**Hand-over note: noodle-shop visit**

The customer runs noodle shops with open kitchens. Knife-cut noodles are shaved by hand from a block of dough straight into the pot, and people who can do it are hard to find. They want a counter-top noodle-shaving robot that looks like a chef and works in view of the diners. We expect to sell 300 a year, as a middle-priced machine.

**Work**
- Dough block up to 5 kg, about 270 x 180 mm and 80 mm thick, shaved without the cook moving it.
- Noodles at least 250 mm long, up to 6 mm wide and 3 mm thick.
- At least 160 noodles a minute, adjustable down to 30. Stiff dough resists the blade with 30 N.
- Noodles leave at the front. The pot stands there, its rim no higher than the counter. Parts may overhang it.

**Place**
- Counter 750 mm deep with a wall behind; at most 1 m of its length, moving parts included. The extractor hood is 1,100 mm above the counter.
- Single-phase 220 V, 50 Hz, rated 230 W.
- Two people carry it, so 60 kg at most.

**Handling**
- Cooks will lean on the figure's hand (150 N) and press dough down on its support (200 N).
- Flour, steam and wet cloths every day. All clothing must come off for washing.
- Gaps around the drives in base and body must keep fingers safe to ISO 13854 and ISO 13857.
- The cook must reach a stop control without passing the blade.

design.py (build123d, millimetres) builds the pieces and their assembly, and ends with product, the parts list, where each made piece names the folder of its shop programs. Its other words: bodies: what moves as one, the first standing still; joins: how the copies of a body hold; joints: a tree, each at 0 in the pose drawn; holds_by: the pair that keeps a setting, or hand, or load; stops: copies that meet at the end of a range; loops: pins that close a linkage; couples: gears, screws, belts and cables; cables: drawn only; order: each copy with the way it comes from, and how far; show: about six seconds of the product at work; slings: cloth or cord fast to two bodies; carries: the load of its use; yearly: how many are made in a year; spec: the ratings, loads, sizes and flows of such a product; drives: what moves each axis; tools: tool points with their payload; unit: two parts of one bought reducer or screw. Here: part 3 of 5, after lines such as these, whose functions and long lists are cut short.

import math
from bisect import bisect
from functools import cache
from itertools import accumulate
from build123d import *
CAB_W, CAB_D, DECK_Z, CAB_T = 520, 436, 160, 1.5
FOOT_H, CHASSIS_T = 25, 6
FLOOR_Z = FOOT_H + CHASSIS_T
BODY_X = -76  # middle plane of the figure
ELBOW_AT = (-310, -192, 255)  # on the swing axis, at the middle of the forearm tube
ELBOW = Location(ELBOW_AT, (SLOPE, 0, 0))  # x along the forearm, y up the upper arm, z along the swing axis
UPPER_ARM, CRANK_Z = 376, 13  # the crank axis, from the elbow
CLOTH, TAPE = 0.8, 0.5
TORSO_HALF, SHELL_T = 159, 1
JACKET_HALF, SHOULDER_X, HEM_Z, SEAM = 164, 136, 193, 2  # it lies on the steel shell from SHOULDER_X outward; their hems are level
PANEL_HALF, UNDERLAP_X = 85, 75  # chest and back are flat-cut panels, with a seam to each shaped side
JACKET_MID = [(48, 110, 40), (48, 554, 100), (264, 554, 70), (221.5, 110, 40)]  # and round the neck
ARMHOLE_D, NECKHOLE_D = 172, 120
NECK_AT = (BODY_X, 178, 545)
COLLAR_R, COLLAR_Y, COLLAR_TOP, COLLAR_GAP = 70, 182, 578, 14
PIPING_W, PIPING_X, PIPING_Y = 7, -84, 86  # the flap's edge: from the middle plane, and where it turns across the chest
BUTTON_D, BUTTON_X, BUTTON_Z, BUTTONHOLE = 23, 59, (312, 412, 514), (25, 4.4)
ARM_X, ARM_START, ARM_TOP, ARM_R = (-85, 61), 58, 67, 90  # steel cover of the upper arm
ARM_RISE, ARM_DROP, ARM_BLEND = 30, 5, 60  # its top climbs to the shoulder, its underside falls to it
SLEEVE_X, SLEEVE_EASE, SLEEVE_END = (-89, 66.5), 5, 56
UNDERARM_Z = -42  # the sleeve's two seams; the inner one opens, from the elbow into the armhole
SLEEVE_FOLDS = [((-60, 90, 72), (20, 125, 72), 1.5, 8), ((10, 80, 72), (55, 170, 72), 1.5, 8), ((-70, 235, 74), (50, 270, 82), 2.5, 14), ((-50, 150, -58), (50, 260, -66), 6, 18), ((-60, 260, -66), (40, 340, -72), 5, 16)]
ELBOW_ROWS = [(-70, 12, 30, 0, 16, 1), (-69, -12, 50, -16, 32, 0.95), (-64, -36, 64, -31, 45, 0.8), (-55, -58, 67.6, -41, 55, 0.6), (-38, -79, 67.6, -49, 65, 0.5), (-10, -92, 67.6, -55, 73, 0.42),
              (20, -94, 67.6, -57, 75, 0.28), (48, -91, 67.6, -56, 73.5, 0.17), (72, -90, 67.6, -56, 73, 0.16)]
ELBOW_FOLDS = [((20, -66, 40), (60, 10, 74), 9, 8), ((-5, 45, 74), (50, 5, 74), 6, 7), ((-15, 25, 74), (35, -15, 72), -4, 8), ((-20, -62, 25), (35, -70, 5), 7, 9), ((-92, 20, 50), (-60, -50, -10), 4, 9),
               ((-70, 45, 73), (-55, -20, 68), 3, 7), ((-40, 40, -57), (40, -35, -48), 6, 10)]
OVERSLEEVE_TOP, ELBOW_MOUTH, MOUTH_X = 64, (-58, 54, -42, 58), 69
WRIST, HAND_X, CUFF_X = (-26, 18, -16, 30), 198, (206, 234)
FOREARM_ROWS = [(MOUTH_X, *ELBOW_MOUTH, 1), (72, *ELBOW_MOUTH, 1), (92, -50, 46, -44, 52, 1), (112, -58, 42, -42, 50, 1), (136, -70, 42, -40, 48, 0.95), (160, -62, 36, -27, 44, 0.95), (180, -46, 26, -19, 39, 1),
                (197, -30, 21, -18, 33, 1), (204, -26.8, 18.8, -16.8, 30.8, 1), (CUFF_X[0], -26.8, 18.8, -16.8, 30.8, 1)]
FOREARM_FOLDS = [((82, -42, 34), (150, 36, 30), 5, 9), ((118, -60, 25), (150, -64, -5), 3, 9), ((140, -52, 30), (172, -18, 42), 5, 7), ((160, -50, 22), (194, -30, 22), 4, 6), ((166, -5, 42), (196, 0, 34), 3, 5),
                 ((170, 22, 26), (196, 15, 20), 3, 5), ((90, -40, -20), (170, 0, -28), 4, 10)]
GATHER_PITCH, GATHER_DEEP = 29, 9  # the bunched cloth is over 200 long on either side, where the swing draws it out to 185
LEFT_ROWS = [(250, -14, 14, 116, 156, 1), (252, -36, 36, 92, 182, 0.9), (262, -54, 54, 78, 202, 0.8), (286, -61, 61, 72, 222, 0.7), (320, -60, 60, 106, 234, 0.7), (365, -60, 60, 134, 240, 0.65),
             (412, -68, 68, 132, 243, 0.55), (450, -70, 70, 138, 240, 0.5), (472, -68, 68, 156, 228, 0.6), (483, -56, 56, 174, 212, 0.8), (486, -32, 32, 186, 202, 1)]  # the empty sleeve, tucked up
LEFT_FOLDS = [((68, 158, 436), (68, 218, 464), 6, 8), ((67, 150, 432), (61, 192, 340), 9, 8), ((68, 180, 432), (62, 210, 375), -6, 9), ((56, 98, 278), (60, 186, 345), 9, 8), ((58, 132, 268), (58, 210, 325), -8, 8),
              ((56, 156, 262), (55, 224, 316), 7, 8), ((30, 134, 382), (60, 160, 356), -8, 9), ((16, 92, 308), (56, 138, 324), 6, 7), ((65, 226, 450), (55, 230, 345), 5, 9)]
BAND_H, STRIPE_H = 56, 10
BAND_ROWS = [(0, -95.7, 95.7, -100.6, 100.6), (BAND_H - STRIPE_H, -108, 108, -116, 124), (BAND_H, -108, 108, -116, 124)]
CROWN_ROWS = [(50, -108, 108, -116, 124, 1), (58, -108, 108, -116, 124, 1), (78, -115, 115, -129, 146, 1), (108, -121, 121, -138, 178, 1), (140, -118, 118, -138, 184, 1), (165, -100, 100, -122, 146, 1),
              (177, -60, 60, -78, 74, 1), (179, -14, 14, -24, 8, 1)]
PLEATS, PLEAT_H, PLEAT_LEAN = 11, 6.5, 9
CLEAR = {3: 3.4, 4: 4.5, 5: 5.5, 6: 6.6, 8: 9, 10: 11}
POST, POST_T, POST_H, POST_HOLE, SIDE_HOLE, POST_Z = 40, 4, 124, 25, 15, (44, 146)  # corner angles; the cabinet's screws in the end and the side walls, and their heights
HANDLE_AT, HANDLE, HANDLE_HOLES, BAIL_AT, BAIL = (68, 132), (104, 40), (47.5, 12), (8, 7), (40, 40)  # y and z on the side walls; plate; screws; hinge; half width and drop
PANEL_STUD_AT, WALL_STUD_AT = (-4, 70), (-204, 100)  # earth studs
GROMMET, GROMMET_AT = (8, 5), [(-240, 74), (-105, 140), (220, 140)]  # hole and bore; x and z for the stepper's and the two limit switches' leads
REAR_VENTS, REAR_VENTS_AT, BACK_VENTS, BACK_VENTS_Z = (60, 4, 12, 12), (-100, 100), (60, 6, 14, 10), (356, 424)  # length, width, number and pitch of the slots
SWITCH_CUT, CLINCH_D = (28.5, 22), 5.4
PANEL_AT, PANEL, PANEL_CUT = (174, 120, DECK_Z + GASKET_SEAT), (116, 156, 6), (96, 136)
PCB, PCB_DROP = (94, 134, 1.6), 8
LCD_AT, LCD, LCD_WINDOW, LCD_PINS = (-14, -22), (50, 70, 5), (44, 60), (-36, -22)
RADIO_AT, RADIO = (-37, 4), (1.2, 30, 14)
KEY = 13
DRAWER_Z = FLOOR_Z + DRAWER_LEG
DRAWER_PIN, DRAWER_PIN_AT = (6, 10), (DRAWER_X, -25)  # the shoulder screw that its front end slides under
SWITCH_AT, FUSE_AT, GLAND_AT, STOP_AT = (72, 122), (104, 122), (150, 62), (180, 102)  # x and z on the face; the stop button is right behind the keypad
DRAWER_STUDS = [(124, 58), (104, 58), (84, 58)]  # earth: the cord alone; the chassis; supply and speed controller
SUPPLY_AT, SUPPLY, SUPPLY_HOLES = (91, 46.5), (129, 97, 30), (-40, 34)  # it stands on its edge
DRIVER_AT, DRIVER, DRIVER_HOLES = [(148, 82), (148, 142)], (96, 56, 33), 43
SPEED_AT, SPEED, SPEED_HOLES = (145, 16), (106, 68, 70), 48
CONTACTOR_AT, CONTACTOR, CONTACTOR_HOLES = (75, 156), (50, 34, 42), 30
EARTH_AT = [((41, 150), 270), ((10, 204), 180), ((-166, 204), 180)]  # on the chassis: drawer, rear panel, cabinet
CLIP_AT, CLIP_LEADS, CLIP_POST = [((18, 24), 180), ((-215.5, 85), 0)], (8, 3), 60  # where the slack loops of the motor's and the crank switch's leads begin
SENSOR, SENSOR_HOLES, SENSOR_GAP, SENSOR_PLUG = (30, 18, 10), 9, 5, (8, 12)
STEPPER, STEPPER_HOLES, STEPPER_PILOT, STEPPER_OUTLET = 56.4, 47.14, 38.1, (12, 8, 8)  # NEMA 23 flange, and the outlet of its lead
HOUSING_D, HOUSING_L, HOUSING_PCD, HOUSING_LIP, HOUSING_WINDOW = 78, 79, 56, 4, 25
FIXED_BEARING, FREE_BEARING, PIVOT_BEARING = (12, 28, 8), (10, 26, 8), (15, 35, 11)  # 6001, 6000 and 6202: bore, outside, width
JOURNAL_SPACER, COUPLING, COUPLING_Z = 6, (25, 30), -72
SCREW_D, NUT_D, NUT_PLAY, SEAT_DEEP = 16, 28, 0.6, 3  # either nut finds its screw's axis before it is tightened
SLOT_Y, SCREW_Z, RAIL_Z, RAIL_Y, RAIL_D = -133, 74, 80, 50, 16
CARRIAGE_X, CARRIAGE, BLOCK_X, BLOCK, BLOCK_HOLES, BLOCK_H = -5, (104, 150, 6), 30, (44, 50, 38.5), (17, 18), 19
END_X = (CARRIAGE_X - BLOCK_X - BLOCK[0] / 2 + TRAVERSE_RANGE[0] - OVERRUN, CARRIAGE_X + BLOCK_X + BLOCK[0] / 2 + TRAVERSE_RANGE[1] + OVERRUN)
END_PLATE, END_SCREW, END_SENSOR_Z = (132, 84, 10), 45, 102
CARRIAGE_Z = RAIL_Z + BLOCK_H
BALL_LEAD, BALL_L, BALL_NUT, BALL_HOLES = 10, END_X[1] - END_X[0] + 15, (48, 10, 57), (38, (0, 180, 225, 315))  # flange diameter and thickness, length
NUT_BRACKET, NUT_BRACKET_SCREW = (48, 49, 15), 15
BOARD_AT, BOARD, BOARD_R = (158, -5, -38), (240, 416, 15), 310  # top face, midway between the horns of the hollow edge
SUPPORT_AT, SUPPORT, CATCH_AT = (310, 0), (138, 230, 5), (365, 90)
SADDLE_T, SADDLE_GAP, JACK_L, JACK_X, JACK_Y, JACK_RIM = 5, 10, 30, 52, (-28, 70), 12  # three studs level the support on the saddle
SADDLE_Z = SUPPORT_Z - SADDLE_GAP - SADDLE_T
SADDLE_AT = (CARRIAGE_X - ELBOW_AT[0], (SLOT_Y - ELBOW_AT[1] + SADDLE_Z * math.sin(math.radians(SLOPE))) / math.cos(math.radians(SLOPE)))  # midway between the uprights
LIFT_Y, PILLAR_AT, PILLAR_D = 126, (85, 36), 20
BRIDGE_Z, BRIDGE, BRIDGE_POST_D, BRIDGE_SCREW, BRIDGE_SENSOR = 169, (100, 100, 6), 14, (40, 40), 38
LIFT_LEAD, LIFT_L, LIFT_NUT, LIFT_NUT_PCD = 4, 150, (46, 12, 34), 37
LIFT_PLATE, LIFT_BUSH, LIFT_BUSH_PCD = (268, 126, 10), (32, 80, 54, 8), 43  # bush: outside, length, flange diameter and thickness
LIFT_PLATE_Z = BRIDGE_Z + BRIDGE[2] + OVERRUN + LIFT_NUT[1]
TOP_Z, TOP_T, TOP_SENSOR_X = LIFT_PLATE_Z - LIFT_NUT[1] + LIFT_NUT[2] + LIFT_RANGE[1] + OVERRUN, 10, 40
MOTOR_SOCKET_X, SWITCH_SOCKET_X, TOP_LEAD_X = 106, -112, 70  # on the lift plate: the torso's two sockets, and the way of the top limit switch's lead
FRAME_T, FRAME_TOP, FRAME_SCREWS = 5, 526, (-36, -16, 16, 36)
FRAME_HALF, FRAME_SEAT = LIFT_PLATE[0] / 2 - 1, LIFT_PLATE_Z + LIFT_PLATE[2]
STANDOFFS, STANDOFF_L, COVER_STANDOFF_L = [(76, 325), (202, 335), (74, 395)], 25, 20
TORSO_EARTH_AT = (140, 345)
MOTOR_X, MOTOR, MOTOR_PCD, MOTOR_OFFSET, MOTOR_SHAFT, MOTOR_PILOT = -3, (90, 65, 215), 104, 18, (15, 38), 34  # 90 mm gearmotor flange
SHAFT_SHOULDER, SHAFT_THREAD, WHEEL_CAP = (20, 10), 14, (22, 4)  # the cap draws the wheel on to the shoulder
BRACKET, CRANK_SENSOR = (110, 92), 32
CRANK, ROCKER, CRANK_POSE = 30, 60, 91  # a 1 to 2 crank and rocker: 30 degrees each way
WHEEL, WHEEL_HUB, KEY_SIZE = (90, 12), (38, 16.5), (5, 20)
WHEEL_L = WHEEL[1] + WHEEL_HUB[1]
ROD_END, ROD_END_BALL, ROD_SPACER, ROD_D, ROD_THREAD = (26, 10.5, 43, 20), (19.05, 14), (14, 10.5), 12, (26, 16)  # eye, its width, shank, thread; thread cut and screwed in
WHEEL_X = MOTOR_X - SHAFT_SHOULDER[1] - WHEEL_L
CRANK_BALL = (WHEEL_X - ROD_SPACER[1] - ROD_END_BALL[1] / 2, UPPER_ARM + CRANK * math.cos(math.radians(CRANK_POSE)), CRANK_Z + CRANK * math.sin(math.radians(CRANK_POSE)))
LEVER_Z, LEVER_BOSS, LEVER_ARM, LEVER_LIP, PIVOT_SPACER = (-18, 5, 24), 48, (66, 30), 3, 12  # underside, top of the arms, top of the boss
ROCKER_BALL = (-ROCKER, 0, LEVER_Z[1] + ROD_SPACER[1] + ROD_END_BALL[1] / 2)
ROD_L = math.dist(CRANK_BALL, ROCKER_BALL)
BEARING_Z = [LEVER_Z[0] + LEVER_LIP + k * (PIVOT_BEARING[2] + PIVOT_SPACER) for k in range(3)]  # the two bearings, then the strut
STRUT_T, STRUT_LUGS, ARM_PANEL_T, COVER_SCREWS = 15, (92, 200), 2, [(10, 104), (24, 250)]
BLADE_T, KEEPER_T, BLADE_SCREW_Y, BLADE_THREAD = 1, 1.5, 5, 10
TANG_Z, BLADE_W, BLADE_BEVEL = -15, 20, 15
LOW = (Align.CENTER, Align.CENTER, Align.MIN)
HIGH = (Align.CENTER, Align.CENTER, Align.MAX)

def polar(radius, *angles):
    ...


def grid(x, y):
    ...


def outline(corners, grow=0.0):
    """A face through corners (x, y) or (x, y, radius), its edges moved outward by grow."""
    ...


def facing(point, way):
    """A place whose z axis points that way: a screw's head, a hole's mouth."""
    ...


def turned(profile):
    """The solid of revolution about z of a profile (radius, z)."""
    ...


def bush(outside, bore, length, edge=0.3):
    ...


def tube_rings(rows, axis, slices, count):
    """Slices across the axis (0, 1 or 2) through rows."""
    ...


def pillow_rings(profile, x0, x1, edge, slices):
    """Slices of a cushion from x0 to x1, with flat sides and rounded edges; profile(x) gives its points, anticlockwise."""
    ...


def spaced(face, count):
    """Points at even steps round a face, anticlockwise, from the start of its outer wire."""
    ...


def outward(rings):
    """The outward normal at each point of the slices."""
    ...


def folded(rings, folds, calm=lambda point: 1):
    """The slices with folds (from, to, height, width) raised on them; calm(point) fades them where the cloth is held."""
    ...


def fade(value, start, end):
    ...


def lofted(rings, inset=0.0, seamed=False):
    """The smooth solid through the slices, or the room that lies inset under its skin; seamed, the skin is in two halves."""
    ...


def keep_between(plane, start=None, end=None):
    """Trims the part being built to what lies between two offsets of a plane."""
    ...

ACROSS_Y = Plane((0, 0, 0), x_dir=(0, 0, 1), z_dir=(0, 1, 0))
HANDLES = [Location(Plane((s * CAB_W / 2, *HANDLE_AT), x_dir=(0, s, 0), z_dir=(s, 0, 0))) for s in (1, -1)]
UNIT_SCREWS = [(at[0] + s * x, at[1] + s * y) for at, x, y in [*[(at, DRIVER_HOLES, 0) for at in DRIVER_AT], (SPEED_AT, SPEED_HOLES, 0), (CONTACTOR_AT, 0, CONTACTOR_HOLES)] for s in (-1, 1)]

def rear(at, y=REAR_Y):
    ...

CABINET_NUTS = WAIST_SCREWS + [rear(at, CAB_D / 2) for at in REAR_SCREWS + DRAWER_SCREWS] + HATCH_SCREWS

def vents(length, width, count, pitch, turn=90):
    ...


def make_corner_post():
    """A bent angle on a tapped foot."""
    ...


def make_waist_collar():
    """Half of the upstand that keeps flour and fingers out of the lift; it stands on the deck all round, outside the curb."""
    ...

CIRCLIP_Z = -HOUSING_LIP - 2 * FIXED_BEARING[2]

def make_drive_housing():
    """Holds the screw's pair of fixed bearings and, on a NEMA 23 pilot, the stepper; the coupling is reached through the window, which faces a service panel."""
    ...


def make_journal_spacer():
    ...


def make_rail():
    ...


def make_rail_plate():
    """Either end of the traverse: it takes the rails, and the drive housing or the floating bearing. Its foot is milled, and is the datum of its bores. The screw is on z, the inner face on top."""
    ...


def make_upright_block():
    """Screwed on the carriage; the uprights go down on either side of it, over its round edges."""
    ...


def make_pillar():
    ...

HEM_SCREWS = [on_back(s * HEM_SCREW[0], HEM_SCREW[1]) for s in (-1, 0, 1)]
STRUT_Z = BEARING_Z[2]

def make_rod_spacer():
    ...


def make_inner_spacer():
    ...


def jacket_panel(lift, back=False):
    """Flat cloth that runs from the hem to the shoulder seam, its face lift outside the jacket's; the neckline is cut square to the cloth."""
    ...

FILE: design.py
def chest(z):
    """Where the jacket's front is at that height, and how far it leans back there."""
    front, top, radius = JACKET_MID[1]
    lean = math.asin(max(z - top + radius, 0) / radius)
    return front + radius - radius * math.cos(lean), z, math.degrees(lean)


def on_chest(y):
    """How high the chest's point at y lies in CHEST_VIEW."""
    front, _, radius = JACKET_MID[1]
    return radius * math.sin(math.acos((front + radius - y) / radius) - math.pi / 4)


CHEST_VIEW = Plane((0, JACKET_MID[1][0] + JACKET_MID[1][2], JACKET_MID[1][1] - JACKET_MID[1][2]), x_dir=(1, 0, 0), z_dir=(0, -1, 1))  # from 45 degrees above
BUTTONS = [Location((s * BUTTON_X, *chest(z)[:2]), (90 - chest(z)[2], 0, 0)) for z in BUTTON_Z for s in (-1, 1)]


def make_jacket_front():
    """The left front with its double-breasted flap; six buttonholes go over the underlap's buttons."""
    with BuildPart() as panel:
        add(jacket_panel(0))
        with BuildSketch(CHEST_VIEW):
            add(outline([(PIPING_X, -400), (JACKET_HALF, -400), (JACKET_HALF, 400), (0, 400), (0, on_chest(PIPING_Y), 5), (PIPING_X, on_chest(PIPING_Y), 17.5)]))
        extrude(amount=400, both=True, mode=Mode.INTERSECT)
        with BuildSketch(*BUTTONS):
            SlotOverall(*BUTTONHOLE)
        extrude(amount=2, both=True, mode=Mode.SUBTRACT)
    return panel.part


def make_jacket_underlap():
    """The right front; it lies under the flap and carries the buttons."""
    with BuildPart() as panel:
        add(jacket_panel(-TAPE))
        with BuildSketch(CHEST_VIEW):
            add(outline([(-JACKET_HALF, -400), (UNDERLAP_X, -400), (UNDERLAP_X, on_chest(PIPING_Y), 17.5), (0, on_chest(PIPING_Y), 5), (0, 400), (-JACKET_HALF, 400)]))
        extrude(amount=400, both=True, mode=Mode.INTERSECT)
    return panel.part


def make_jacket_back():
    """A hemmed window leaves the shell's slots free."""
    length, _, count, pitch = BACK_VENTS
    with BuildPart() as panel:
        add(jacket_panel(0, back=True))
        with BuildSketch(Plane.XZ):
            with Locations((0, sum(BACK_VENTS_Z) / 2)):
                RectangleRounded(count * pitch + 4, BACK_VENTS_Z[1] - BACK_VENTS_Z[0] + length + 8, 8)
        extrude(amount=-CAB_D, mode=Mode.SUBTRACT)
    return panel.part


def make_collar():
    """Stand-up collar, its ends cut back to a V at the throat."""
    with BuildPart(mode=Mode.PRIVATE) as neck:
        with Locations(Location((0, COLLAR_Y, COLLAR_TOP), (0, 0, -90))):
            Cylinder(COLLAR_R, 80, align=HIGH)
        with BuildSketch(Plane.YZ):
            add(outline(JACKET_MID))
        extrude(amount=JACKET_HALF, both=True, mode=Mode.SUBTRACT)
        with BuildSketch(Plane.XZ.offset(-COLLAR_Y)):
            Polygon((-0.5, COLLAR_TOP - 40), (0.5, COLLAR_TOP - 40), (0.5, COLLAR_TOP - 26), (COLLAR_GAP, COLLAR_TOP), (-COLLAR_GAP, COLLAR_TOP), (-0.5, COLLAR_TOP - 26), align=None)
        extrude(amount=2 * COLLAR_R, mode=Mode.SUBTRACT)
    with BuildPart() as collar:
        thicken(max(neck.faces().filter_by(GeomType.CYLINDER), key=lambda face: face.area), TAPE)
    return collar.part


def make_piping():
    """Tape along the edge of the double-breasted flap: up from the hem, across the chest, and up to the collar."""
    across, throat, half = on_chest(PIPING_Y), on_chest(COLLAR_Y - COLLAR_R - 1.5), PIPING_W / 2
    with BuildPart() as piping:
        add(jacket_panel(TAPE))
        with BuildSketch(CHEST_VIEW):
            add(outline([(PIPING_X - half, -400), (PIPING_X + half, -400), (PIPING_X + half, across - half, 14), (half, across - half, 8), (half, throat), (-half, throat), (-half, across + half, 2), (PIPING_X - half, across + half, 21)]))
        extrude(amount=400, both=True, mode=Mode.INTERSECT)
    return piping.part


def make_button():
    with BuildPart() as button:
        Cylinder(BUTTON_D / 2, 3.5, align=LOW)
        fillet(button.edges().group_by(Axis.Z)[-1], 1.4)
        with Locations((0, 0, 2.3)):
            Cone(BUTTON_D / 2 - 4, BUTTON_D / 2 - 2.5, 1.2, align=LOW, mode=Mode.SUBTRACT)
        with Locations(*grid(2.2, 2.2)):
            Cylinder(1, 4, align=LOW, mode=Mode.SUBTRACT)
        Cylinder(2, TAPE, align=HIGH)  # its neck of thread
    return button.part


def arm_outline(grow=0, start=ARM_START):
    """The upper arm from the side: a tapering box that swells into the round shoulder."""
    radius, top = ARM_R + grow, ARM_TOP + grow
    (a, b), (c, d), (e, f) = [(UPPER_ARM + p, CRANK_Z + q) for p, q in polar(radius, 90 + ARM_RISE, 0, -90 - ARM_DROP)]
    kink = a - (b - top) / math.tan(math.radians(ARM_RISE))
    with BuildSketch(mode=Mode.PRIVATE) as side:
        with BuildLine():
            Polyline((e, f), (start, f + (e - start) * math.tan(math.radians(ARM_DROP))), (start, top), (kink, top), (a, b))
            ThreePointArc((a, b), (c, d), (e, f))
        make_face()
        fillet(side.vertices().sort_by_distance((kink, top, 0))[0], ARM_BLEND - grow)
        if start < 0:
            fillet(side.vertices().group_by(Axis.X)[0], 35)
    return side.sketch.face()


@cache
def sleeve_form(inset, past=0):
    points = spaced(arm_outline(SLEEVE_EASE, -10), 100)
    rings = folded(pillow_rings(lambda x: points, *SLEEVE_X, 7, 12), SLEEVE_FOLDS, lambda p: fade(p[1], OVERSLEEVE_TOP + 8, OVERSLEEVE_TOP + 30) * fade(p[0], SLEEVE_X[0] + 2, SLEEVE_X[0] + 20) * fade(p[0], SLEEVE_X[1] - 2, SLEEVE_X[1] - 20))
    with BuildPart(mode=Mode.PRIVATE) as form:
        add(lofted(rings, inset))
        with Locations(Location((BODY_X - JACKET_HALF - SEAM - ELBOW_AT[0] + past, UPPER_ARM, CRANK_Z), (0, 90, 0))):
            Cylinder(ARMHOLE_D / 2 + CLOTH - inset, 30 + past, align=HIGH)
    return form.part


@cache
def sleeve_cloth():
    with BuildPart(mode=Mode.PRIVATE) as cloth:
        add(sleeve_form(0))
        add(sleeve_form(CLOTH, 10), mode=Mode.SUBTRACT)
        keep_between(ACROSS_Y, SLEEVE_END)
    return cloth.part


def make_sleeve():
    with BuildPart() as sleeve:
        add(sleeve_cloth())
        keep_between(Plane.XY, UNDERARM_Z)
    return sleeve.part


def make_under_sleeve():
    """Sewn to the sleeve along the outer seam; hook-and-loop tape closes the inner one and its end at the right front. The tape is left out."""
    with BuildPart() as sleeve:
        add(sleeve_cloth())
        keep_between(Plane.XY, end=UNDERARM_Z)
    return sleeve.part


@cache
def left_sleeve_form(inset):
    return lofted(folded(tube_rings(LEFT_ROWS, 2, 52, 72), LEFT_FOLDS, lambda p: fade(p[0], 0, 14) * fade(p[2], 251, 264) * fade(p[2], 484, 470)), inset)


def make_left_sleeve():
    return cloth_tube(left_sleeve_form(0), left_sleeve_form(CLOTH), Plane.YZ, 0)

@cache
def elbow_form(inset, past=0):
    y0, y1, z0, z1 = ELBOW_MOUTH
    rings = folded(tube_rings(ELBOW_ROWS, 1, 32, 88), ELBOW_FOLDS, lambda p: fade(p[1], SLEEVE_END, SLEEVE_END - 14) * fade(p[1], -70, -56) * fade(p[0], 64, 48))
    with BuildPart(mode=Mode.PRIVATE) as form:
        add(lofted(rings, inset))
        for x, flare in ((past, 0), (-0.4 - 0.4 * inset, 0), (-2.4 - 0.4 * inset, 2), (-35, 2)):  # the turn-up that the forearm's cloth is sewn to
            with BuildSketch(Plane.YZ.offset(MOUTH_X + x)):
                with Locations(((y0 + y1) / 2, (z0 + z1) / 2)):
                    Ellipse((y1 - y0) / 2 - inset + flare, (z1 - z0) / 2 - inset + flare)
        loft(ruled=True)
    return form.part


def make_oversleeve_elbow():
    with BuildPart() as cloth:
        add(elbow_form(0))
        add(elbow_form(CLOTH, 10), mode=Mode.SUBTRACT)
        keep_between(ACROSS_Y, end=OVERSLEEVE_TOP)
    return cloth.part


@cache
def forearm_form(inset, past=0):
    """Bunched in wandering gathers, deepest on the two sides that the swing pulls at."""
    def calm(point):
        return fade(point[0], MOUTH_X + 1, MOUTH_X + 13) * fade(point[0], CUFF_X[0] - 1, CUFF_X[0] - 22)

    rings = folded(tube_rings(FOREARM_ROWS, 0, 76, 60), FOREARM_FOLDS, calm)
    for ring in rings:
        middle = sum(ring, Vector()) / len(ring)
        for k, point in enumerate(ring):
            turn, run = 2 * math.pi * k / len(ring), (point.X - MOUTH_X) / GATHER_PITCH
            wave = math.sin(2 * math.pi * run - 4.5 * math.cos(turn + 0.15 * run) + 0.9 * math.sin(3 * turn - 1.3 * run))
            ring[k] = point + Vector(0, point.Y - middle.Y, point.Z - middle.Z).normalized() * (GATHER_DEEP * (0.8 + 0.2 * math.cos(2 * turn)) * wave * calm(tuple(point)))
    before, after = [[[point + (way * run, 0, 0) for point in ring] for run in range(2, past + 1, 2)] for ring, way in ((rings[0], -1), (rings[-1], 1))]
    return lofted(before[::-1] + rings + after, inset, seamed=True)


def cloth_tube(outside, inside, plane, start):
    with BuildPart(mode=Mode.PRIVATE) as cloth:
        add(outside)
        keep_between(plane, start)
        add(inside, mode=Mode.SUBTRACT)
    return cloth.part


def make_oversleeve_forearm():
    with BuildPart() as cloth:
        add(forearm_form(0))
        add(forearm_form(CLOTH), mode=Mode.SUBTRACT)
    return cloth.part


def elliptic_form(box, grow, plane, start, end):
    with BuildPart(mode=Mode.PRIVATE) as form:
        with BuildSketch(plane.offset(start)):
            with Locations(((box[0] + box[1]) / 2, (box[2] + box[3]) / 2)):
                Ellipse((box[1] - box[0]) / 2 + grow, (box[3] - box[2]) / 2 + grow)
        extrude(amount=end - start)
    return form.part


def cuff_form(grow, past=0):
    return elliptic_form(WRIST, grow - 0.25, Plane.YZ, CUFF_X[0] - past, CUFF_X[1] + past)


def make_cuff():
    """Elastic band that gathers the oversleeve on the wrist."""
    with BuildPart() as cuff:
        add(cuff_form(CLOTH))
        add(cuff_form(0), mode=Mode.SUBTRACT)
    return cuff.part


def band_form(inset, past=0):
    with BuildPart(mode=Mode.PRIVATE) as form:
        for z, x0, x1, y0, y1 in [(-past, *BAND_ROWS[0][1:]), *BAND_ROWS, (BAND_H + past, *BAND_ROWS[-1][1:])] if past else BAND_ROWS:
            with BuildSketch(Plane.XY.offset(z)):
                with Locations((0, (y0 + y1) / 2)):
                    Ellipse((x1 - x0) / 2 - inset, (y1 - y0) / 2 - inset)
        loft(ruled=True)
    return form.part


def make_hat_band():
    with BuildPart() as band:
        add(band_form(0))
        add(band_form(CLOTH), mode=Mode.SUBTRACT)
    return band.part


def stripe_form(grow, past=0):
    return elliptic_form(BAND_ROWS[-1][1:], grow + 0.05, Plane.XY, BAND_H - STRIPE_H - past, BAND_H + past)


def make_hat_stripe():
    with BuildPart() as stripe:
        add(stripe_form(CLOTH))
        add(stripe_form(0), mode=Mode.SUBTRACT)
    return stripe.part


@cache
def crown_form(inset):
    """The puffed crown, gathered into the band in leaning pleats."""
    rings = tube_rings(CROWN_ROWS, 2, 28, 10 * PLEATS)
    for i, (ring, normals) in enumerate(zip(rings, outward(rings))):
        for k, (point, normal) in enumerate(zip(ring, normals)):
            turn = PLEATS * (2 * math.pi * k / len(ring) - math.radians(PLEAT_LEAN) * fade(point.Z, BAND_H, 150))
            ring[k] = point + normal * (PLEAT_H * (math.sin(turn) + 0.35 * math.sin(2 * turn)) * fade(point.Z, BAND_H + 1, BAND_H + 26) * fade(i, 21, 8))
    return lofted(rings, inset)


def make_hat_crown():
    return cloth_tube(crown_form(0), crown_form(CLOTH), Plane.XY, BAND_H)


# ================================================================ standard parts
def hexagon(flats, height, z=0):
    with BuildPart(mode=Mode.PRIVATE) as prism:
        with BuildSketch(Plane.XY.offset(z)):
            RegularPolygon(flats / 2, 6, major_radius=False)
        extrude(amount=height)
    return prism.part


def shank(d, length):
    return [(0, -length), (0.4 * d, -length), (d / 2, 0.1 * d - length)]


@cache
def cap_screw(d, length):
    """ISO 4762."""
    r = {3: 5.5, 4: 7, 5: 8.5, 6: 10, 8: 13, 10: 16}[d] / 2
    with BuildPart() as screw:
        add(turned([*shank(d, length), (d / 2, 0), (r, 0), (r, 0.9 * d), (r - 0.1 * d, d), (0, d)]))
        add(hexagon(0.8 * d, d, 0.45 * d), mode=Mode.SUBTRACT)
    return screw.part


@cache
def dome_screw(d, length, head, height):
    """ISO 7380 and ISO 7045."""
    with BuildPart() as screw:
        with BuildSketch(Plane.XZ):
            with BuildLine():
                Polyline((0.5 * d, height), (0, height), *shank(d, length), (d / 2, 0), (head / 2, 0), (head / 2, 0.2 * height))
                RadiusArc((head / 2, 0.2 * height), (0.5 * d, height), -head / 2)
            make_face()
        revolve(axis=Axis.Z)
        add(hexagon(0.6 * d, d, 0.3 * height), mode=Mode.SUBTRACT)
    return screw.part


def button_screw(d, length):
    return dome_screw(d, length, 1.9 * d, 0.55 * d)


def pan_screw(d, length):
    return dome_screw(d, length, *{3: (5.6, 2.4), 4: (8, 3.1)}[d])


@cache
def sunk_screw(d, length):
    """ISO 10642."""
    with BuildPart() as screw:
        add(turned([*shank(d, length), (d / 2, -0.62 * d), (1.12 * d, 0), (0, 0)]))
        add(hexagon(0.6 * d, d, -0.45 * d), mode=Mode.SUBTRACT)
    return screw.part


def hexagon_bolt(d, length, flats, height):
    with BuildPart() as bolt:
        add(turned([*shank(d, length), (d / 2, 0), (0, 0)]))
        add(hexagon(flats, height))
    return bolt.part


def make_flange_bolt():
    """DIN 6921, M5 x 10."""
    with BuildPart() as bolt:
        add(turned([*shank(5, 10), (2.5, 0), (5.9, 0), (5.9, 1), (4, 1.8), (0, 1.8)]))
        add(hexagon(8, 5.4))
    return bolt.part


def make_jack_stud():
    return turned([*shank(8, JACK_L), (4, 0), (0, 0)])


def make_shoulder_screw():
    """ISO 7379, 6 x 10, M5; its shoulder stands on z = 0."""
    r, length = DRAWER_PIN[0] / 2, DRAWER_PIN[1]
    with BuildPart() as screw:
        add(turned([*shank(5, 9.5), (2.5, -2.4), (1.9, -2.4), (1.9, 0), (r, 0), (r, length), (5, length), (5, length + 4.1), (4.6, length + 4.5), (0, length + 4.5)]))
        add(hexagon(3, 2.4, length + 2.1), mode=Mode.SUBTRACT)
    return screw.part


def make_thumb_screw():
    """M3 x 8 with a tall head; its knurl is left out."""
    return turned([*shank(3, 8), (1.5, 0), (3, 0), (3, 8), (4, 8), (4, 15.5), (3.5, 16), (0, 16)])


def make_wheel_cap():
    """GB/T 891 shaft-end washer, countersunk for M5."""
    r, t = WHEEL_CAP[0] / 2, WHEEL_CAP[1]
    return turned([(2.75, 0), (r, 0), (r, t - 0.5), (r - 0.5, t), (5.6, t), (2.75, t - 2.85)])


def make_grommet():
    hole, bore, rim = GROMMET[0] / 2, GROMMET[1] / 2, GROMMET[0] / 2 + 1
    return turned([(bore, -CAB_T - 2), (rim, -CAB_T - 2), (rim, -CAB_T), (hole, -CAB_T), (hole, 0), (rim, 0), (rim, 2), (bore, 2)])


def set_screw(d, length):
    with BuildPart() as screw:
        add(turned([*shank(d, length), (d / 2, 0), (0, 0)]))
        add(hexagon(d / 2, d, -0.6 * d), mode=Mode.SUBTRACT)
    return screw.part


@cache
def nut(d, flats, height):
    with BuildPart() as part:
        add(hexagon(flats, height))
        Hole(d / 2)
    return part.part


@cache
def bearing_ring(size, outer):
    bore, outside, width = size
    return bush(outside, bore + 0.35 * (outside - bore), width) if outer else bush(bore + 0.32 * (outside - bore), bore, width, 0)


@cache
def circlip(groove, width, lug, t):
    """Sprung into its groove; width and lug are negative for a bore."""
    r = groove / 2
    with BuildPart() as ring:
        with BuildSketch():
            Circle(max(r, r + width))
            Circle(min(r, r + width), mode=Mode.SUBTRACT)
            with PolarLocations(r + lug * 0.55, 2, 270 - 22, 88):
                Circle(abs(lug) * 0.42)
                Circle(abs(lug) * 0.2, mode=Mode.SUBTRACT)
            Polygon((0, 0), *polar(groove, 260, 280), align=None, mode=Mode.SUBTRACT)
        extrude(amount=t)
    return ring.part


@cache
def standoff(length):
    with BuildPart() as part:
        add(turned([*shank(5, 8), (2.5, 0), (0, 0)]))
        add(hexagon(8, length))
        with Locations((0, 0, length)):
            Hole(2.5, 10)
    return part.part


@cache
def gland(d, flats, height, cord):
    with BuildPart() as part:
        add(turned([(0, -8), (d / 2, -8), (d / 2, 0), (0.4 * flats, 0), (0.4 * flats, 5.5), (flats / 2, 5.5), (flats / 2, height - 5), (0.4 * flats, height), (0, height)]))
        add(hexagon(flats, 3.5))
        add(hexagon(flats - 0.6, height - 13, 6))
        Hole(cord / 2)
    return part.part


def make_clinch_nut():
    return turned([(2, -0.9), (CLINCH_D / 2, -0.9), (CLINCH_D / 2, 0), (3.95, 0), (3.95, 2), (2, 2)])


def sunk_insert(outside, d, length):
    return turned([(d / 2, -length), (outside / 2, -length), (outside / 2, 0), (d / 2, 0)])


def make_clinch_stud():
    return turned([(0, 0), (2.5, 0), (2.5, 11.4), (1.9, 12), (0, 12)])


def make_wood_insert():
    with BuildPart() as insert:
        add(turned([(2.5, -10), (3.5, -10), (5, -9), (5, 0), (2.5, 0)]))
        add(hexagon(5.2, 3.5, -3.5), mode=Mode.SUBTRACT)
    return insert.part


def make_lead_bush():
    return turned([(4, -9), (4.7, -9), (5, -8.2), (5, 0), (7.5, 0), (7.5, 1), (4, 1)])


CLIP_T, CLIP_REACH, CLIP_THREAD = 1.2, 8, 10


def make_clip_post():
    with BuildPart() as post:
        Cylinder(0.59 * 7, CLIP_POST, align=LOW)
        chamfer(post.edges().filter_by(GeomType.CIRCLE), 0.56)
        add(Rot(0, 0, 30) * hexagon(7, CLIP_POST), mode=Mode.INTERSECT)
        with Locations((0, 0, 0), (0, 0, CLIP_POST - CLIP_THREAD)):
            Cylinder(4 / 2, CLIP_THREAD, align=LOW, mode=Mode.SUBTRACT)
    return post.part


def p_clip(d):
    """The lead runs along y, and the screw is on +x."""
    screw, r, bend, upper = d / 2 + CLIP_REACH, (d + CLIP_T) / 2, 1 + CLIP_T / 2, 1.5 * CLIP_T + 0.2
    fall = math.degrees(math.asin((r + CLIP_T / 2 - upper - bend) / (r + bend)))
    knee = polar(r + bend, fall)[0][0]
    with BuildPart() as clip:
        with BuildLine(Plane.XZ) as path:
            Line((screw + 5, CLIP_T / 2), (0, CLIP_T / 2))
            CenterArc((0, r + CLIP_T / 2), r, -90, -270 - fall)
            CenterArc((knee, upper + bend), bend, 180 - fall, 90 + fall)
            Line((knee, upper), (screw + 5, upper))
        with BuildSketch(Plane((screw + 5, 0, CLIP_T / 2), x_dir=(0, 1, 0), z_dir=(-1, 0, 0))):
            Rectangle(10, CLIP_T)
        sweep(path=path.line)
        with Locations((screw, 0)):
            Hole(2.2)
        fillet(clip.edges().filter_by(Axis.Z).group_by(Axis.X)[-1], 4)
    return clip.part


def make_wing_screw():
    with BuildPart() as screw:
        add(turned([*shank(5, 16), (2.5, 0), (5.5, 0), (4.5, 6.5), (0, 6.5)]))
        with BuildSketch(Plane.XZ):
            with Locations(*[Location((s * 6.5, 6.5), s * 45) for s in (-1, 1)]):
                SlotOverall(14, 7.5)
        extrude(amount=1.4, both=True)
    return screw.part


def make_key():
    with BuildPart() as key:
        with BuildSketch():
            SlotOverall(KEY_SIZE[1], KEY_SIZE[0])
        extrude(amount=KEY_SIZE[0])
    return key.part


def make_foot_stud():
    return turned([(0, -2), (20, -2), (20, 0), (4, 0), (4, 22), (3, 23), (0, 23)])


def make_foot_rubber():
    return turned([(0, -FOOT_H), (15.8, -FOOT_H), (16.8, 1 - FOOT_H), (20, -2), (0, -2)])


# ================================================================ bought drive units
SHOULDER_Z = -HOUSING_LIP  # of either screw
JOURNAL_END, JOURNAL_THREAD, DRIVE_END = SHOULDER_Z - 36, 16, (10, 15)
STEPPER_L, STEPPER_FLANGE, STEPPER_SHAFT, GEARMOTOR_THREAD = 56, 5, (8, 21), 14
BLOCK_THREAD, BUSH_SEAT, SENSOR_SEAT, KEY_Z, KEY_FLOOR = 12, 2.9, 5.5, WHEEL_L / 2, MOTOR_SHAFT[0] / 2 - 3


def feed_screw(length):
    """Rolled stock, its ends machined for a fixed pair of 6001 and a floating 6000."""
    top, fixed, free, drive = SHOULDER_Z + length, FIXED_BEARING[0] / 2, FREE_BEARING[0] / 2, DRIVE_END[0] / 2
    groove = top + FREE_BEARING[2]
    return turned([(0, JOURNAL_END - DRIVE_END[1]), (drive, JOURNAL_END - DRIVE_END[1]), (drive, JOURNAL_END), (fixed, JOURNAL_END), (fixed, SHOULDER_Z), (SCREW_D / 2, SHOULDER_Z), (SCREW_D / 2, top - 1), (SCREW_D / 2 - 1, top), (free, top),
                   (free, groove), (free - 0.2, groove), (free - 0.2, groove + 1.1), (free, groove + 1.1), (free, groove + 3), (0, groove + 3)])


def feed_nut(size, pcd, angles, hole, flats):
    """Its flange lies under z = 0."""
    d, t, length = size
    with BuildPart() as part:
        add(turned([(SCREW_D / 2, -t), (d / 2, -t), (d / 2, 0), (NUT_D / 2, 0), (NUT_D / 2, length - t - 0.5), (NUT_D / 2 - 0.5, length - t), (SCREW_D / 2, length - t)]))
        Box(d + 1, flats, 3 * length, mode=Mode.INTERSECT)
        with Locations(*polar(pcd / 2, *angles)):
            Hole(hole / 2)
    return part.part


def make_stepper():
    with BuildPart() as motor:
        Box(STEPPER, STEPPER, STEPPER_L, align=HIGH)
        chamfer(motor.edges().filter_by(Axis.Z), 2)
        with Locations(*grid(STEPPER_HOLES / 2, STEPPER_HOLES / 2)):
            Hole(5.1 / 2)
        with Locations(*[(x, y, -STEPPER_FLANGE) for x, y in grid(STEPPER_HOLES / 2 + 1.2, STEPPER_HOLES / 2 + 1.2)]):
            Box(12, 12, STEPPER_L, align=HIGH, mode=Mode.SUBTRACT)
        Cylinder(STEPPER_PILOT / 2, 1.6, align=LOW)
        with Locations((0, -STEPPER / 2, 7 - STEPPER_L)):
            Box(*STEPPER_OUTLET)
        Cylinder(STEPPER_SHAFT[0] / 2 + 0.03, 80, mode=Mode.SUBTRACT)
    return motor.part


def make_stepper_shaft():
    r = STEPPER_SHAFT[0] / 2
    return turned([(0, -39.9), (r, -39.9), (r, STEPPER_SHAFT[1] - 0.5), (r - 0.5, STEPPER_SHAFT[1]), (0, STEPPER_SHAFT[1])])


def make_coupling():
    """Jaw coupling with a clamp hub at each end."""
    (d, length), motor, screw = COUPLING, STEPPER_SHAFT[0] / 2, DRIVE_END[0] / 2
    with BuildPart() as coupling:
        add(turned([(motor, 0), (d / 2, 0), (d / 2, 11), (d / 2 - 1, 11), (d / 2 - 1, length - 11), (d / 2, length - 11), (d / 2, length), (screw, length), (screw, length / 2), (motor, length / 2)]))
        for z in (5, length - 5):
            with Locations((d / 2, 0, z)):
                Box(d, 1, 10, mode=Mode.SUBTRACT)
            with Locations(facing((8.5, 4, z), (0, 1, 0))):
                Cylinder(2.9, 10, align=LOW, mode=Mode.SUBTRACT)
                Cylinder(2.6, 3, align=LOW)
    return coupling.part


def make_guide_block():
    """Housed ball bush; its seat lies on z = 0 and the rail runs along x below it."""
    with BuildPart() as block:
        Box(*BLOCK[:2], BLOCK[2] - 6, align=HIGH)
        Box(BLOCK[0], 26, BLOCK[2], align=HIGH)
        with Locations(Location((0, 0, -BLOCK_H), (0, 90, 0))):
            Cylinder(RAIL_D / 2 + 0.02, BLOCK[0], mode=Mode.SUBTRACT)
        with Locations(*grid(*BLOCK_HOLES)):
            Hole(2.5, BLOCK_THREAD)
            Hole(2.15)
    return block.part


def make_lift_bush():
    d, length, rim, t = LIFT_BUSH
    with BuildPart() as sleeve:
        add(turned([(0, t - length), (d / 2 - 0.5, t - length), (d / 2, t - length + 0.5), (d / 2, 0), (rim / 2, 0), (rim / 2, t), (0, t)]))
        Hole(PILLAR_D / 2 + 0.02)
        with Locations((0, 0, t)):
            with PolarLocations(LIFT_BUSH_PCD / 2, 4, 45):
                CounterBoreHole(CLEAR[5] / 2, 4.5, t - BUSH_SEAT)
    return sleeve.part


GEARMOTOR_HOLES = [(MOTOR_OFFSET + x, y) for x, y in polar(MOTOR_PCD / 2, 45, 135, 225, 315)]


def make_gearmotor():
    """Spur head, three-phase induction motor, spring-applied brake and fan in a row; the output shaft is on z."""
    side, head, length = MOTOR
    with BuildPart() as motor:
        with BuildSketch():
            with Locations((MOTOR_OFFSET, 0)):
                RectangleRounded(side, side, 8)
        extrude(amount=-head)
        with Locations((MOTOR_OFFSET, 0, -head)):
            Cylinder(side / 2 - 0.5, length, align=HIGH)
        fillet(motor.edges().group_by(Axis.Z)[0], 6)
        with BuildSketch(Plane.XY.offset(-head - length)):  # the fan's grille
            with Locations((MOTOR_OFFSET, 0)):
                add(vents(40, 4, 7, 7))
        extrude(amount=2, mode=Mode.SUBTRACT)
        Cylinder(MOTOR_PILOT / 2, 4, align=LOW)
        Cylinder(SHAFT_SHOULDER[0] / 2 + 0.03, 80, mode=Mode.SUBTRACT)
        with Locations(*GEARMOTOR_HOLES):
            Hole(3, GEARMOTOR_THREAD)
    return motor.part


def make_gearmotor_shaft():
    """Stepped, and tapped M5 in its end, which lies 0.5 inside the wheel's face."""
    r, step, face = MOTOR_SHAFT[0] / 2, SHAFT_SHOULDER[0] / 2, MOTOR_X - WHEEL_X
    end, root = face - MOTOR_SHAFT[1], face + 39.9
    with BuildPart() as shaft:
        add(turned([(5 / 2, end), (r - 0.5, end), (r, end + 0.5), (r, WHEEL_L), (step, WHEEL_L), (step, root), (0, root), (0, end + SHAFT_THREAD), (5 / 2, end + SHAFT_THREAD)]))
        with BuildSketch(Plane((-KEY_FLOOR, 0, KEY_Z), x_dir=(0, 0, 1), z_dir=(-1, 0, 0))):
            SlotOverall(KEY_SIZE[1], KEY_SIZE[0])
        extrude(amount=KEY_SIZE[0], mode=Mode.SUBTRACT)
    return shaft.part


def make_rod_end(eye):
    """The eye's axis is y, and the shank points down."""
    _, width, length, thread = ROD_END
    with BuildPart() as body:
        Cylinder(eye / 2, width, rotation=(90, 0, 0))
        fillet(body.edges().filter_by(GeomType.CIRCLE), 1.5)
        with Locations((0, 0, -length)):
            Cylinder(7.5, length - 11.5, align=LOW)
            add(hexagon(17, 6.5))
            Cylinder(5, thread, align=LOW, mode=Mode.SUBTRACT)
        Sphere(ROD_END_BALL[0] / 2 + 0.03, rotation=(90, 0, 0), mode=Mode.SUBTRACT)
    return body.part


def make_rod_end_ball():
    with BuildPart() as ball:
        Sphere(ROD_END_BALL[0] / 2)
        Box(30, 30, ROD_END_BALL[1], mode=Mode.INTERSECT)
        Hole(5)
    return ball.part


# ================================================================ bought electrics
EAR_T, STRIP_H, SUPPLY_THREAD = 2, 20, 5  # mounting ears, the top of every terminal strip, and the holes in the supply's side
SUPPLY_STRIP, DRIVER_STRIP, SPEED_STRIP = [(SUPPLY[0] / 2 - 8.5, 9.5 * k) for k in range(-3, 4)], [(x, DRIVER[1] / 2 - 6) for x in (-36, -8, 4, 30)], [(x, SPEED[1] / 2 - 6) for x in (36, 24, 12, -10, -32)]
CONTACTOR_POLES = [(x, y) for y in (10, -10) for x in (15, 0, -15)]
SOCKETS = {"Feed": ((2, -42), 2), "Coil": ((1, -14), 3), "Speed": ((-19, -28), 4), "Traverse": ((-18, -56), 6), "Driver": ((-19, -42), 8), "Lift": ((-12, 0), 10)}  # place and ways, no two alike
VH_PITCH, XH_PITCH = 3.96, 2.5
STOP_DEEP, SWITCH_DEEP, FUSE_DEEP = 47, 26, 38


def make_sensor():
    with BuildPart() as sensor:
        Box(*SENSOR, align=LOW)
        with Locations(*[(s * SENSOR_HOLES, 0, SENSOR[2]) for s in (-1, 1)]):
            CounterBoreHole(CLEAR[3] / 2, 3, SENSOR[2] - SENSOR_SEAT)
    return sensor.part


def make_sensor_plug():
    """The moulded angle plug of a proximity switch's lead."""
    with BuildPart() as plug:
        with Locations(facing((0, SENSOR[1] / 2, SENSOR[2] / 2), (0, 1, 0))):
            Cylinder(SENSOR_PLUG[0] / 2, SENSOR_PLUG[1], align=LOW)
        fillet(plug.edges().group_by(Axis.Y)[-1], 1.5)
    return plug.part


CONNECTOR_TAIL, CONNECTOR_FLANGE, CONNECTOR_MATE = 14, 4, 8


def make_panel_socket(size):
    """Screws into a plate from above; its lead is potted in."""
    body, flats, mate, *_ = size
    with BuildPart() as socket:
        add(turned([*shank(body, CONNECTOR_TAIL), (body / 2, 0), (mate / 2, 0), (mate / 2, CONNECTOR_FLANGE + CONNECTOR_MATE), (0, CONNECTOR_FLANGE + CONNECTOR_MATE)]))
        add(hexagon(flats, CONNECTOR_FLANGE))
    return socket.part


def make_panel_plug(size):
    """Its ring screws on to the socket; key and contacts are left out."""
    *_, mate, d, length = size
    r, ring = d / 2, CONNECTOR_FLANGE + 1
    return turned([(mate / 2, ring), (r, ring), (r, ring + 12), (0.85 * r, ring + 12), (0.85 * r, length - 14), (0.65 * r, length - 10), (0.65 * r, length), (0, length),
                   (0, CONNECTOR_FLANGE + CONNECTOR_MATE), (mate / 2, CONNECTOR_FLANGE + CONNECTOR_MATE)])


def terminals(points, size):
    with BuildPart(mode=Mode.PRIVATE) as row:
        with Locations(*points):
            Box(size, size, STRIP_H - 2, align=LOW)
            Cylinder(3, STRIP_H, align=LOW)
    return row.part


def make_supply():
    with BuildPart() as supply:
        Box(*SUPPLY, align=LOW)
        with Locations((SUPPLY[0] / 2, 0, 8)):
            Box(34, SUPPLY[1], SUPPLY[2], align=LOW, mode=Mode.SUBTRACT)
        add(terminals(SUPPLY_STRIP, 8.5))
        with Locations((-8.5, 0, SUPPLY[2])):
            with GridLocations(10, 40, 9, 2):
                Box(4, 32, 2, mode=Mode.SUBTRACT)
        with Locations(*[facing((x, SUPPLY[1] / 2, SUPPLY[2] / 2), (0, -1, 0)) for x in SUPPLY_HOLES]):
            Cylinder(3 / 2, SUPPLY_THREAD, align=LOW, mode=Mode.SUBTRACT)
    return supply.part


def eared_case(size, half, points):
    """A case with a screw ear at each end and a row of terminals along its +y side."""
    with BuildPart() as case:
        Box(2 * half + 10, size[1], EAR_T, align=LOW)
        with Locations((0, -6)):
            Box(2 * half - 12, size[1] - 12, size[2], align=LOW)
        add(terminals(points, 10))
        with Locations((0, -6, size[2])):
            with GridLocations(8, 0, 9, 1):
                Box(4, size[1] - 12, 12, mode=Mode.SUBTRACT)
        with Locations(*[(s * half, 0) for s in (-1, 1)]):
            Hole(CLEAR[4] / 2)
    return case.part


def make_contactor():
    with BuildPart() as contactor:
        Box(2 * CONTACTOR_HOLES + 10, 14, EAR_T, align=LOW)
        Box(*CONTACTOR[:2], CONTACTOR[2] - 2, align=LOW)
        with Locations(*CONTACTOR_POLES):
            Cylinder(4, CONTACTOR[2], align=LOW)
        with Locations(*[(s * CONTACTOR_HOLES, 0) for s in (-1, 1)]):
            Hole(CLEAR[4] / 2)
    return contactor.part


LOCK_WASHER, LUG_T = 0.6, 0.8


def make_ring_terminal():
    with BuildPart() as terminal:
        with BuildSketch():
            Circle(4)
            Rectangle(10, 4, align=(Align.MIN, Align.CENTER))
            Circle(2.65, mode=Mode.SUBTRACT)
        extrude(amount=LUG_T)
        with Locations(facing((7, 0, 2.6), (1, 0, 0))):
            Cylinder(2.4, 10, align=LOW)
    return terminal.part


def make_stop_body():
    with BuildPart() as body:
        add(turned([(0, -16), (11, -16), (11, 0), (14.7, 0), (14.7, 11), (0, 11)]))
        with Locations((0, 0, -16)):
            Box(15, 15, STOP_DEEP - 16, align=HIGH)
        with Locations((0, 0, 11)):
            Hole(8.1, 14)
    return body.part


def make_stop_head():
    with BuildPart() as head:
        add(turned([(0, 2), (8, 2), (8, 20), (20, 24), (20, 39), (0, 39)]))
        fillet(head.edges().group_by(Axis.Z)[-1], 7)
    return head.part


def make_switch_body():
    with BuildPart() as body:
        Box(31, 25, 2.2, align=LOW)
        Box(SWITCH_CUT[0] - 0.2, SWITCH_CUT[1] - 0.2, 17, align=HIGH)
        with Locations(*[(s * SWITCH_CUT[0] / 2, 0, -CAB_T) for s in (-1, 1)]):
            Box(1, 10, 3, align=HIGH)
        with Locations(*grid(5, 5.5)):
            Box(0.8, 6.3, SWITCH_DEEP, align=HIGH)
        Box(25, 19.2, 12, mode=Mode.SUBTRACT)
    return body.part


def make_switch_rocker():
    with BuildPart() as rocker:
        with BuildSketch(Plane.XZ):
            Polygon((-11.5, -1), (0, -3), (11.5, -1), (11.5, 7), (0, 4), (-11.5, 3.5), align=None)
        extrude(amount=9.55, both=True)
    return rocker.part


def make_fuse_holder():
    with BuildPart() as holder:
        add(turned([(0, 6 - FUSE_DEEP), (5.5, 6 - FUSE_DEEP), (5.5, -12), (6, -12), (6, 0), (8, 0), (8, 3), (6.5, 3), (6, 11), (0, 11)]))
        with Locations(*[(0, s * 3.5) for s in (-1, 1)]):
            Box(4.8, 0.8, FUSE_DEEP, align=HIGH)
    return holder.part


def make_mains_plug():
    """Three flat pins, to GB 1002; it lies on its side with its cord along x."""
    with BuildPart() as plug:
        with BuildSketch(Plane.YZ.offset(20)):
            with Locations((0, 15)):
                RectangleRounded(34, 30, 10)
        with BuildSketch(Plane.YZ.offset(-12)):
            with Locations((0, 8)):
                Circle(7)
        loft()
        with Locations((29, -6.8, 11), (29, 6.8, 11), (29, 0, 22)):
            Box(19, 1.5, 6.4)
    return plug.part


KEY_STEM, KEY_TRAVEL, KEY_TOP = 7.3, 0.3, PCB_DROP + PANEL[2]  # the caps lie flush under the overlay


def make_key_switch():
    with BuildPart() as switch:
        Box(6, 6, 3.5, align=LOW)
        with Locations((0, 0, 1)):
            Box(2.5, 2.5, 3, align=LOW, mode=Mode.SUBTRACT)
    return switch.part


def make_key_plunger():
    with BuildPart() as plunger:
        with Locations((0, 0, KEY_STEM)):
            Box(2.4, 2.4, KEY_STEM - 1 - KEY_TRAVEL, align=HIGH)
    return plunger.part


def make_key_cap():
    with BuildPart() as cap:
        with BuildSketch(Plane.XY.offset(PCB_DROP + 1)):
            RectangleRounded(KEY, KEY, 2)
        extrude(amount=KEY_TOP - PCB_DROP - 1)
        chamfer(cap.edges().group_by(Axis.Z)[-1], 0.6)
        with Locations((0, 0, KEY_STEM - 2.8)):
            Box(5, 5, 5, align=LOW)
            Box(2.36, 2.36, 2.8, align=LOW, mode=Mode.SUBTRACT)
    return cap.part


def make_display():
    """Graphic LCD on a pin header."""
    with BuildPart() as display:
        with Locations((0, 0, PCB_DROP - 0.8)):
            Box(*LCD, align=LOW)
        with Locations((LCD_PINS[0] - LCD_AT[0], LCD_PINS[1] - LCD_AT[1])):
            Box(2.5, 20.3, PCB_DROP, align=LOW)
    return display.part


def make_radio():
    """The remote control's receiver: a small board that stands on four pins."""
    with BuildPart() as radio:
        Box(2.5, 10.2, 2.5, align=LOW)
        with Locations((0, 0, 2.5)):
            Box(*RADIO, align=LOW)
        with Locations((1.3, -6, 9)):
            Box(1.6, 10, 4)
        with Locations((2.3, 7, 9)):
            Box(3.6, 11, 4.6)
    return radio.part


def socket_size(ways):
    """JST VH for the board's feed, XH for the rest."""
    return (7.9, 8.5, 9) if ways == 2 else (XH_PITCH * ways + 2.4, 5.8, 7)


def make_socket(ways):
    length, width, height = socket_size(ways)
    with BuildPart() as socket:
        Box(length, width, height, align=LOW)
        with Locations((0, 0, 2)):
            Box(length - 1.6, width - 1.6, height, align=LOW, mode=Mode.SUBTRACT)
            Box(1.5, width, height, align=(Align.CENTER, Align.MIN, Align.MIN), mode=Mode.SUBTRACT)
    return socket.part


def make_socket_plug(ways):
    length, width, height = socket_size(ways)
    with BuildPart() as plug:
        with Locations((0, 0, 2)):
            Box(length - 1.6, width - 1.6, height + 1, align=LOW)
            Box(1.5, width / 2, height - 2, align=(Align.CENTER, Align.MIN, Align.MIN))
    return plug.part


# ================================================================ folding handle
HANDLE_T, BAIL_D, GRIP_L, KNUCKLE_SEAM = 1.5, 6, 56, (15, 1.5)


def make_handle_plate():
    """A knuckle in three lengths takes the bail; two lugs stop it square to the wall."""
    with BuildPart() as plate:
        with BuildSketch():
            RectangleRounded(*HANDLE, 5)
            with Locations(*grid(*HANDLE_HOLES)):
                Circle(CLEAR[4] / 2, mode=Mode.SUBTRACT)
        extrude(amount=HANDLE_T)
        with BuildSketch(Plane.YZ):
            with Locations(BAIL_AT):
                Circle(BAIL_D / 2 + 1.8)
                Rectangle(BAIL_D + 3.6, BAIL_AT[1], align=(Align.CENTER, Align.MAX))
                Circle(BAIL_D / 2 + 0.1, mode=Mode.SUBTRACT)
        extrude(amount=BAIL[0] - 8.2, both=True)
        with Locations(*[(s * KNUCKLE_SEAM[0], BAIL_AT[0], HANDLE_T) for s in (-1, 1)]):
            Box(KNUCKLE_SEAM[1], 2 * BAIL_D, 2 * BAIL_D, align=LOW, mode=Mode.SUBTRACT)
        for side in (-1, 1):
            with BuildSketch(Plane.YZ.offset(side * (BAIL[0] - 1.5))):
                stop = BAIL_AT[0] + BAIL_D / 2
                Polygon((stop + 0.5, 0), (stop + 3, 0), (stop + 3, 17), (stop, 17), (stop, 14), (stop + 0.5, 12), align=None)
            extrude(amount=3, both=True)
    return plate.part


def make_handle_bail():
    half, drop = BAIL
    with BuildPart() as bail:
        with BuildLine() as path:
            FilletPolyline((half - 23, 0), (half, 0), (half, -drop), (-half, -drop), (-half, 0), (23 - half, 0), radius=7)
        with BuildSketch(Plane.YZ.offset(half - 23)):
            Circle(BAIL_D / 2)
        sweep(path=path.line)
    return bail.part


def make_handle_grip():
    return bush(2 * BAIL_AT[1], BAIL_D, GRIP_L, 1)


# ================================================================ places
FLIP = Rot(180, 0, 0)
BODY, NECK, KEYPAD = Pos(BODY_X, 0, 0), Pos(NECK_AT), Pos(PANEL_AT)
BOARD_TOP = KEYPAD * Pos(0, 0, -PCB_DROP)
BOARD_BACK = BOARD_TOP * Pos(0, 0, -PCB[2])
SOCKET_AT = {name: BOARD_BACK * Pos(at) * FLIP for name, (at, _) in SOCKETS.items()}
BAILS = [handle * Pos(0, *BAIL_AT) for handle in HANDLES]
ON_CHASSIS, UNDER_CHASSIS = Pos(0, 0, FLOOR_Z), Pos(0, 0, FOOT_H)
ON_DRAWER = Pos(0, 0, DRAWER_Z)
SUPPLY_UNIT = ON_DRAWER * Location(Plane((*SUPPLY_AT, SUPPLY[1] / 2), x_dir=(0, 1, 0), z_dir=(-1, 0, 0)))
SPEED_UNIT, CONTACTOR_UNIT = ON_DRAWER * Location(SPEED_AT, 180), ON_DRAWER * Location(CONTACTOR_AT, 90)
SWITCH, FUSE, GLAND, STOP = [rear(at) for at in (SWITCH_AT, FUSE_AT, GLAND_AT, STOP_AT)]
CLIP_FEET = [ON_CHASSIS * Location(*at) for at in CLIP_AT]
CLIPS = [at * Pos(-d / 2 - CLIP_REACH, 0, CLIP_POST) for at, d in zip(CLIP_FEET, CLIP_LEADS)]
DRIVER_UNITS = [ON_DRAWER * Location(at, 180) for at in DRIVER_AT]
CLINCH_NUTS = [at * Pos(0, 0, -CAB_T) * FLIP for at in CABINET_NUTS + [ON_DRAWER * Pos(p) for p in UNIT_SCREWS] + [BODY * p * Pos(0, 0, -SHELL_T) for p in HEM_SCREWS]]
TRIMS = [Location((s * CAB_W / 2, CAB_D / 2, sum(POST_Z) / 2), (0, turn, 0)) for s, turn in ((-1, 180), (1, 0))]
RAIL_PLATES = [Location(Plane((x, SLOT_Y, SCREW_Z), x_dir=(0, s, 0), z_dir=(s, 0, 0))) for x, s in zip(END_X, (1, -1))]
DRIVES = [RAIL_PLATES[0] * Location((0, 0, -END_PLATE[2]), (0, 0, 90)), Pos(BODY_X, LIFT_Y, BRIDGE_Z)]  # traverse, lift
STEPPERS = [drive * Pos(0, 0, -HOUSING_L) for drive in DRIVES]
FIXED_BEARINGS = [drive * Pos(0, 0, CIRCLIP_Z + k * FIXED_BEARING[2]) for drive in DRIVES for k in (1, 0)]
FREE_BEARINGS = [drive * Pos(0, 0, SHOULDER_Z + length) for drive, length in zip(DRIVES, (BALL_L, LIFT_L))]
CARRIAGE_AT = Pos(CARRIAGE_X, SLOT_Y, CARRIAGE_Z)
NUT_AT = Location(Plane((CARRIAGE_X - NUT_BRACKET[2], SLOT_Y, SCREW_Z), x_dir=(0, 1, 0), z_dir=(1, 0, 0)))
LIFT_AT, TOP_AT = Pos(BODY_X, LIFT_Y, LIFT_PLATE_Z), Pos(BODY_X, LIFT_Y, TOP_Z)
LIFT_TOP = LIFT_AT * Pos(0, 0, LIFT_PLATE[2])
MOTOR_SOCKET, SWITCH_SOCKET = [LIFT_TOP * Pos(x, 0) for x in (MOTOR_SOCKET_X, SWITCH_SOCKET_X)]

STUDS = [rear(PANEL_STUD_AT) * Rot(0, 180, 0), rear(WALL_STUD_AT, CAB_D / 2) * Rot(0, 0, 90) * FLIP, *[rear(at) * Rot(0, 0, -90) * FLIP for at in DRAWER_STUDS]]
TORSO_EARTH = Location(Plane((BODY_X + FRAME_HALF - FRAME_T, *TORSO_EARTH_AT), x_dir=(0, 0, 1), z_dir=(-1, 0, 0)))
EARTHS = [*[ON_CHASSIS * Location(*at) for at in EARTH_AT], TORSO_EARTH, *[at * Pos(0, 0, CAB_T) for at in STUDS]]  # four screws, then the five studs
LUGS = [at * Pos(0, 0, LOCK_WASHER) for at in EARTHS]
SENSORS = [*[plate * Pos(0, END_SENSOR_Z - SCREW_Z) for plate in RAIL_PLATES], DRIVES[1] * Location((0, -BRIDGE_SENSOR, BRIDGE[2]), 180), TOP_AT * Pos(TOP_SENSOR_X, 0) * FLIP,
           ELBOW * Location(Plane((MOTOR_X - FRAME_T, UPPER_ARM, CRANK_Z + CRANK_SENSOR), x_dir=(0, -1, 0), z_dir=(-1, 0, 0)))]
GEARMOTOR_AT = ELBOW * Location(Plane((MOTOR_X, UPPER_ARM, CRANK_Z), x_dir=(0, 0, 1), z_dir=(-1, 0, 0)))
WHEEL_AT = ELBOW * Location(Plane((WHEEL_X, UPPER_ARM, CRANK_Z), x_dir=(0, *polar(1, CRANK_POSE)[0]), z_dir=(1, 0, 0)))
PINS = [WHEEL_AT * Pos(CRANK, 0) * FLIP, ELBOW * Pos(-ROCKER, 0, LEVER_Z[1])]  # the faces that the rod's two bolts stand on
ROD_WAY = (Vector(CRANK_BALL) - Vector(ROCKER_BALL)).normalized()
ROD_AT = ELBOW * Location(Plane(ROCKER_BALL, x_dir=ROD_WAY.cross(Vector(0, 0, 1)), z_dir=ROD_WAY))
ROD_ENDS = [ROD_AT * Location((0, 0, ROD_L), (0, 0, 90)), ROD_AT * FLIP]
PIVOT_BEARINGS = [ELBOW * Pos(0, 0, z) for z in BEARING_Z[:2]]
SIDE_POSTS = [facing((BODY_X + s * FRAME_HALF, *at), (s, 0, 0)) for s in (-1, 1) for at in STANDOFFS]
COVER_POSTS = [ELBOW * Pos(*at, STRUT_Z + STRUT_T) for at in COVER_SCREWS]
SADDLE = ELBOW * Pos(*SADDLE_AT, SADDLE_Z)
CATCH_SEAT = ELBOW * Pos(*CATCH_AT, BOARD_AT[2] - BOARD[2]) * FLIP
KEEPER = ELBOW * Pos(0, 0, TANG_Z - BLADE_T - KEEPER_T)

if __name__ == "__main__":
    post, collar_half, housing, rail_plate, rail, pillar, upright_block = make_corner_post(), make_waist_collar(), make_drive_housing(), make_rail_plate(), make_rail(), make_pillar(), make_upright_block()
    journal_spacer, rod_spacer, inner_spacer, stepper, stepper_shaft, coupling = make_journal_spacer(), make_rod_spacer(), make_inner_spacer(), make_stepper(), make_stepper_shaft(), make_coupling()
    block, lift_bush, sensor, ball, driver = make_guide_block(), make_lift_bush(), make_sensor(), make_rod_end_ball(), eared_case(DRIVER, DRIVER_HOLES, DRIVER_STRIP)
    stud, rubber, clinch, insert, handle_plate, bail, grip = make_foot_stud(), make_foot_rubber(), make_clinch_nut(), sunk_insert(4, 3, 4), make_handle_plate(), make_handle_bail(), make_handle_grip()
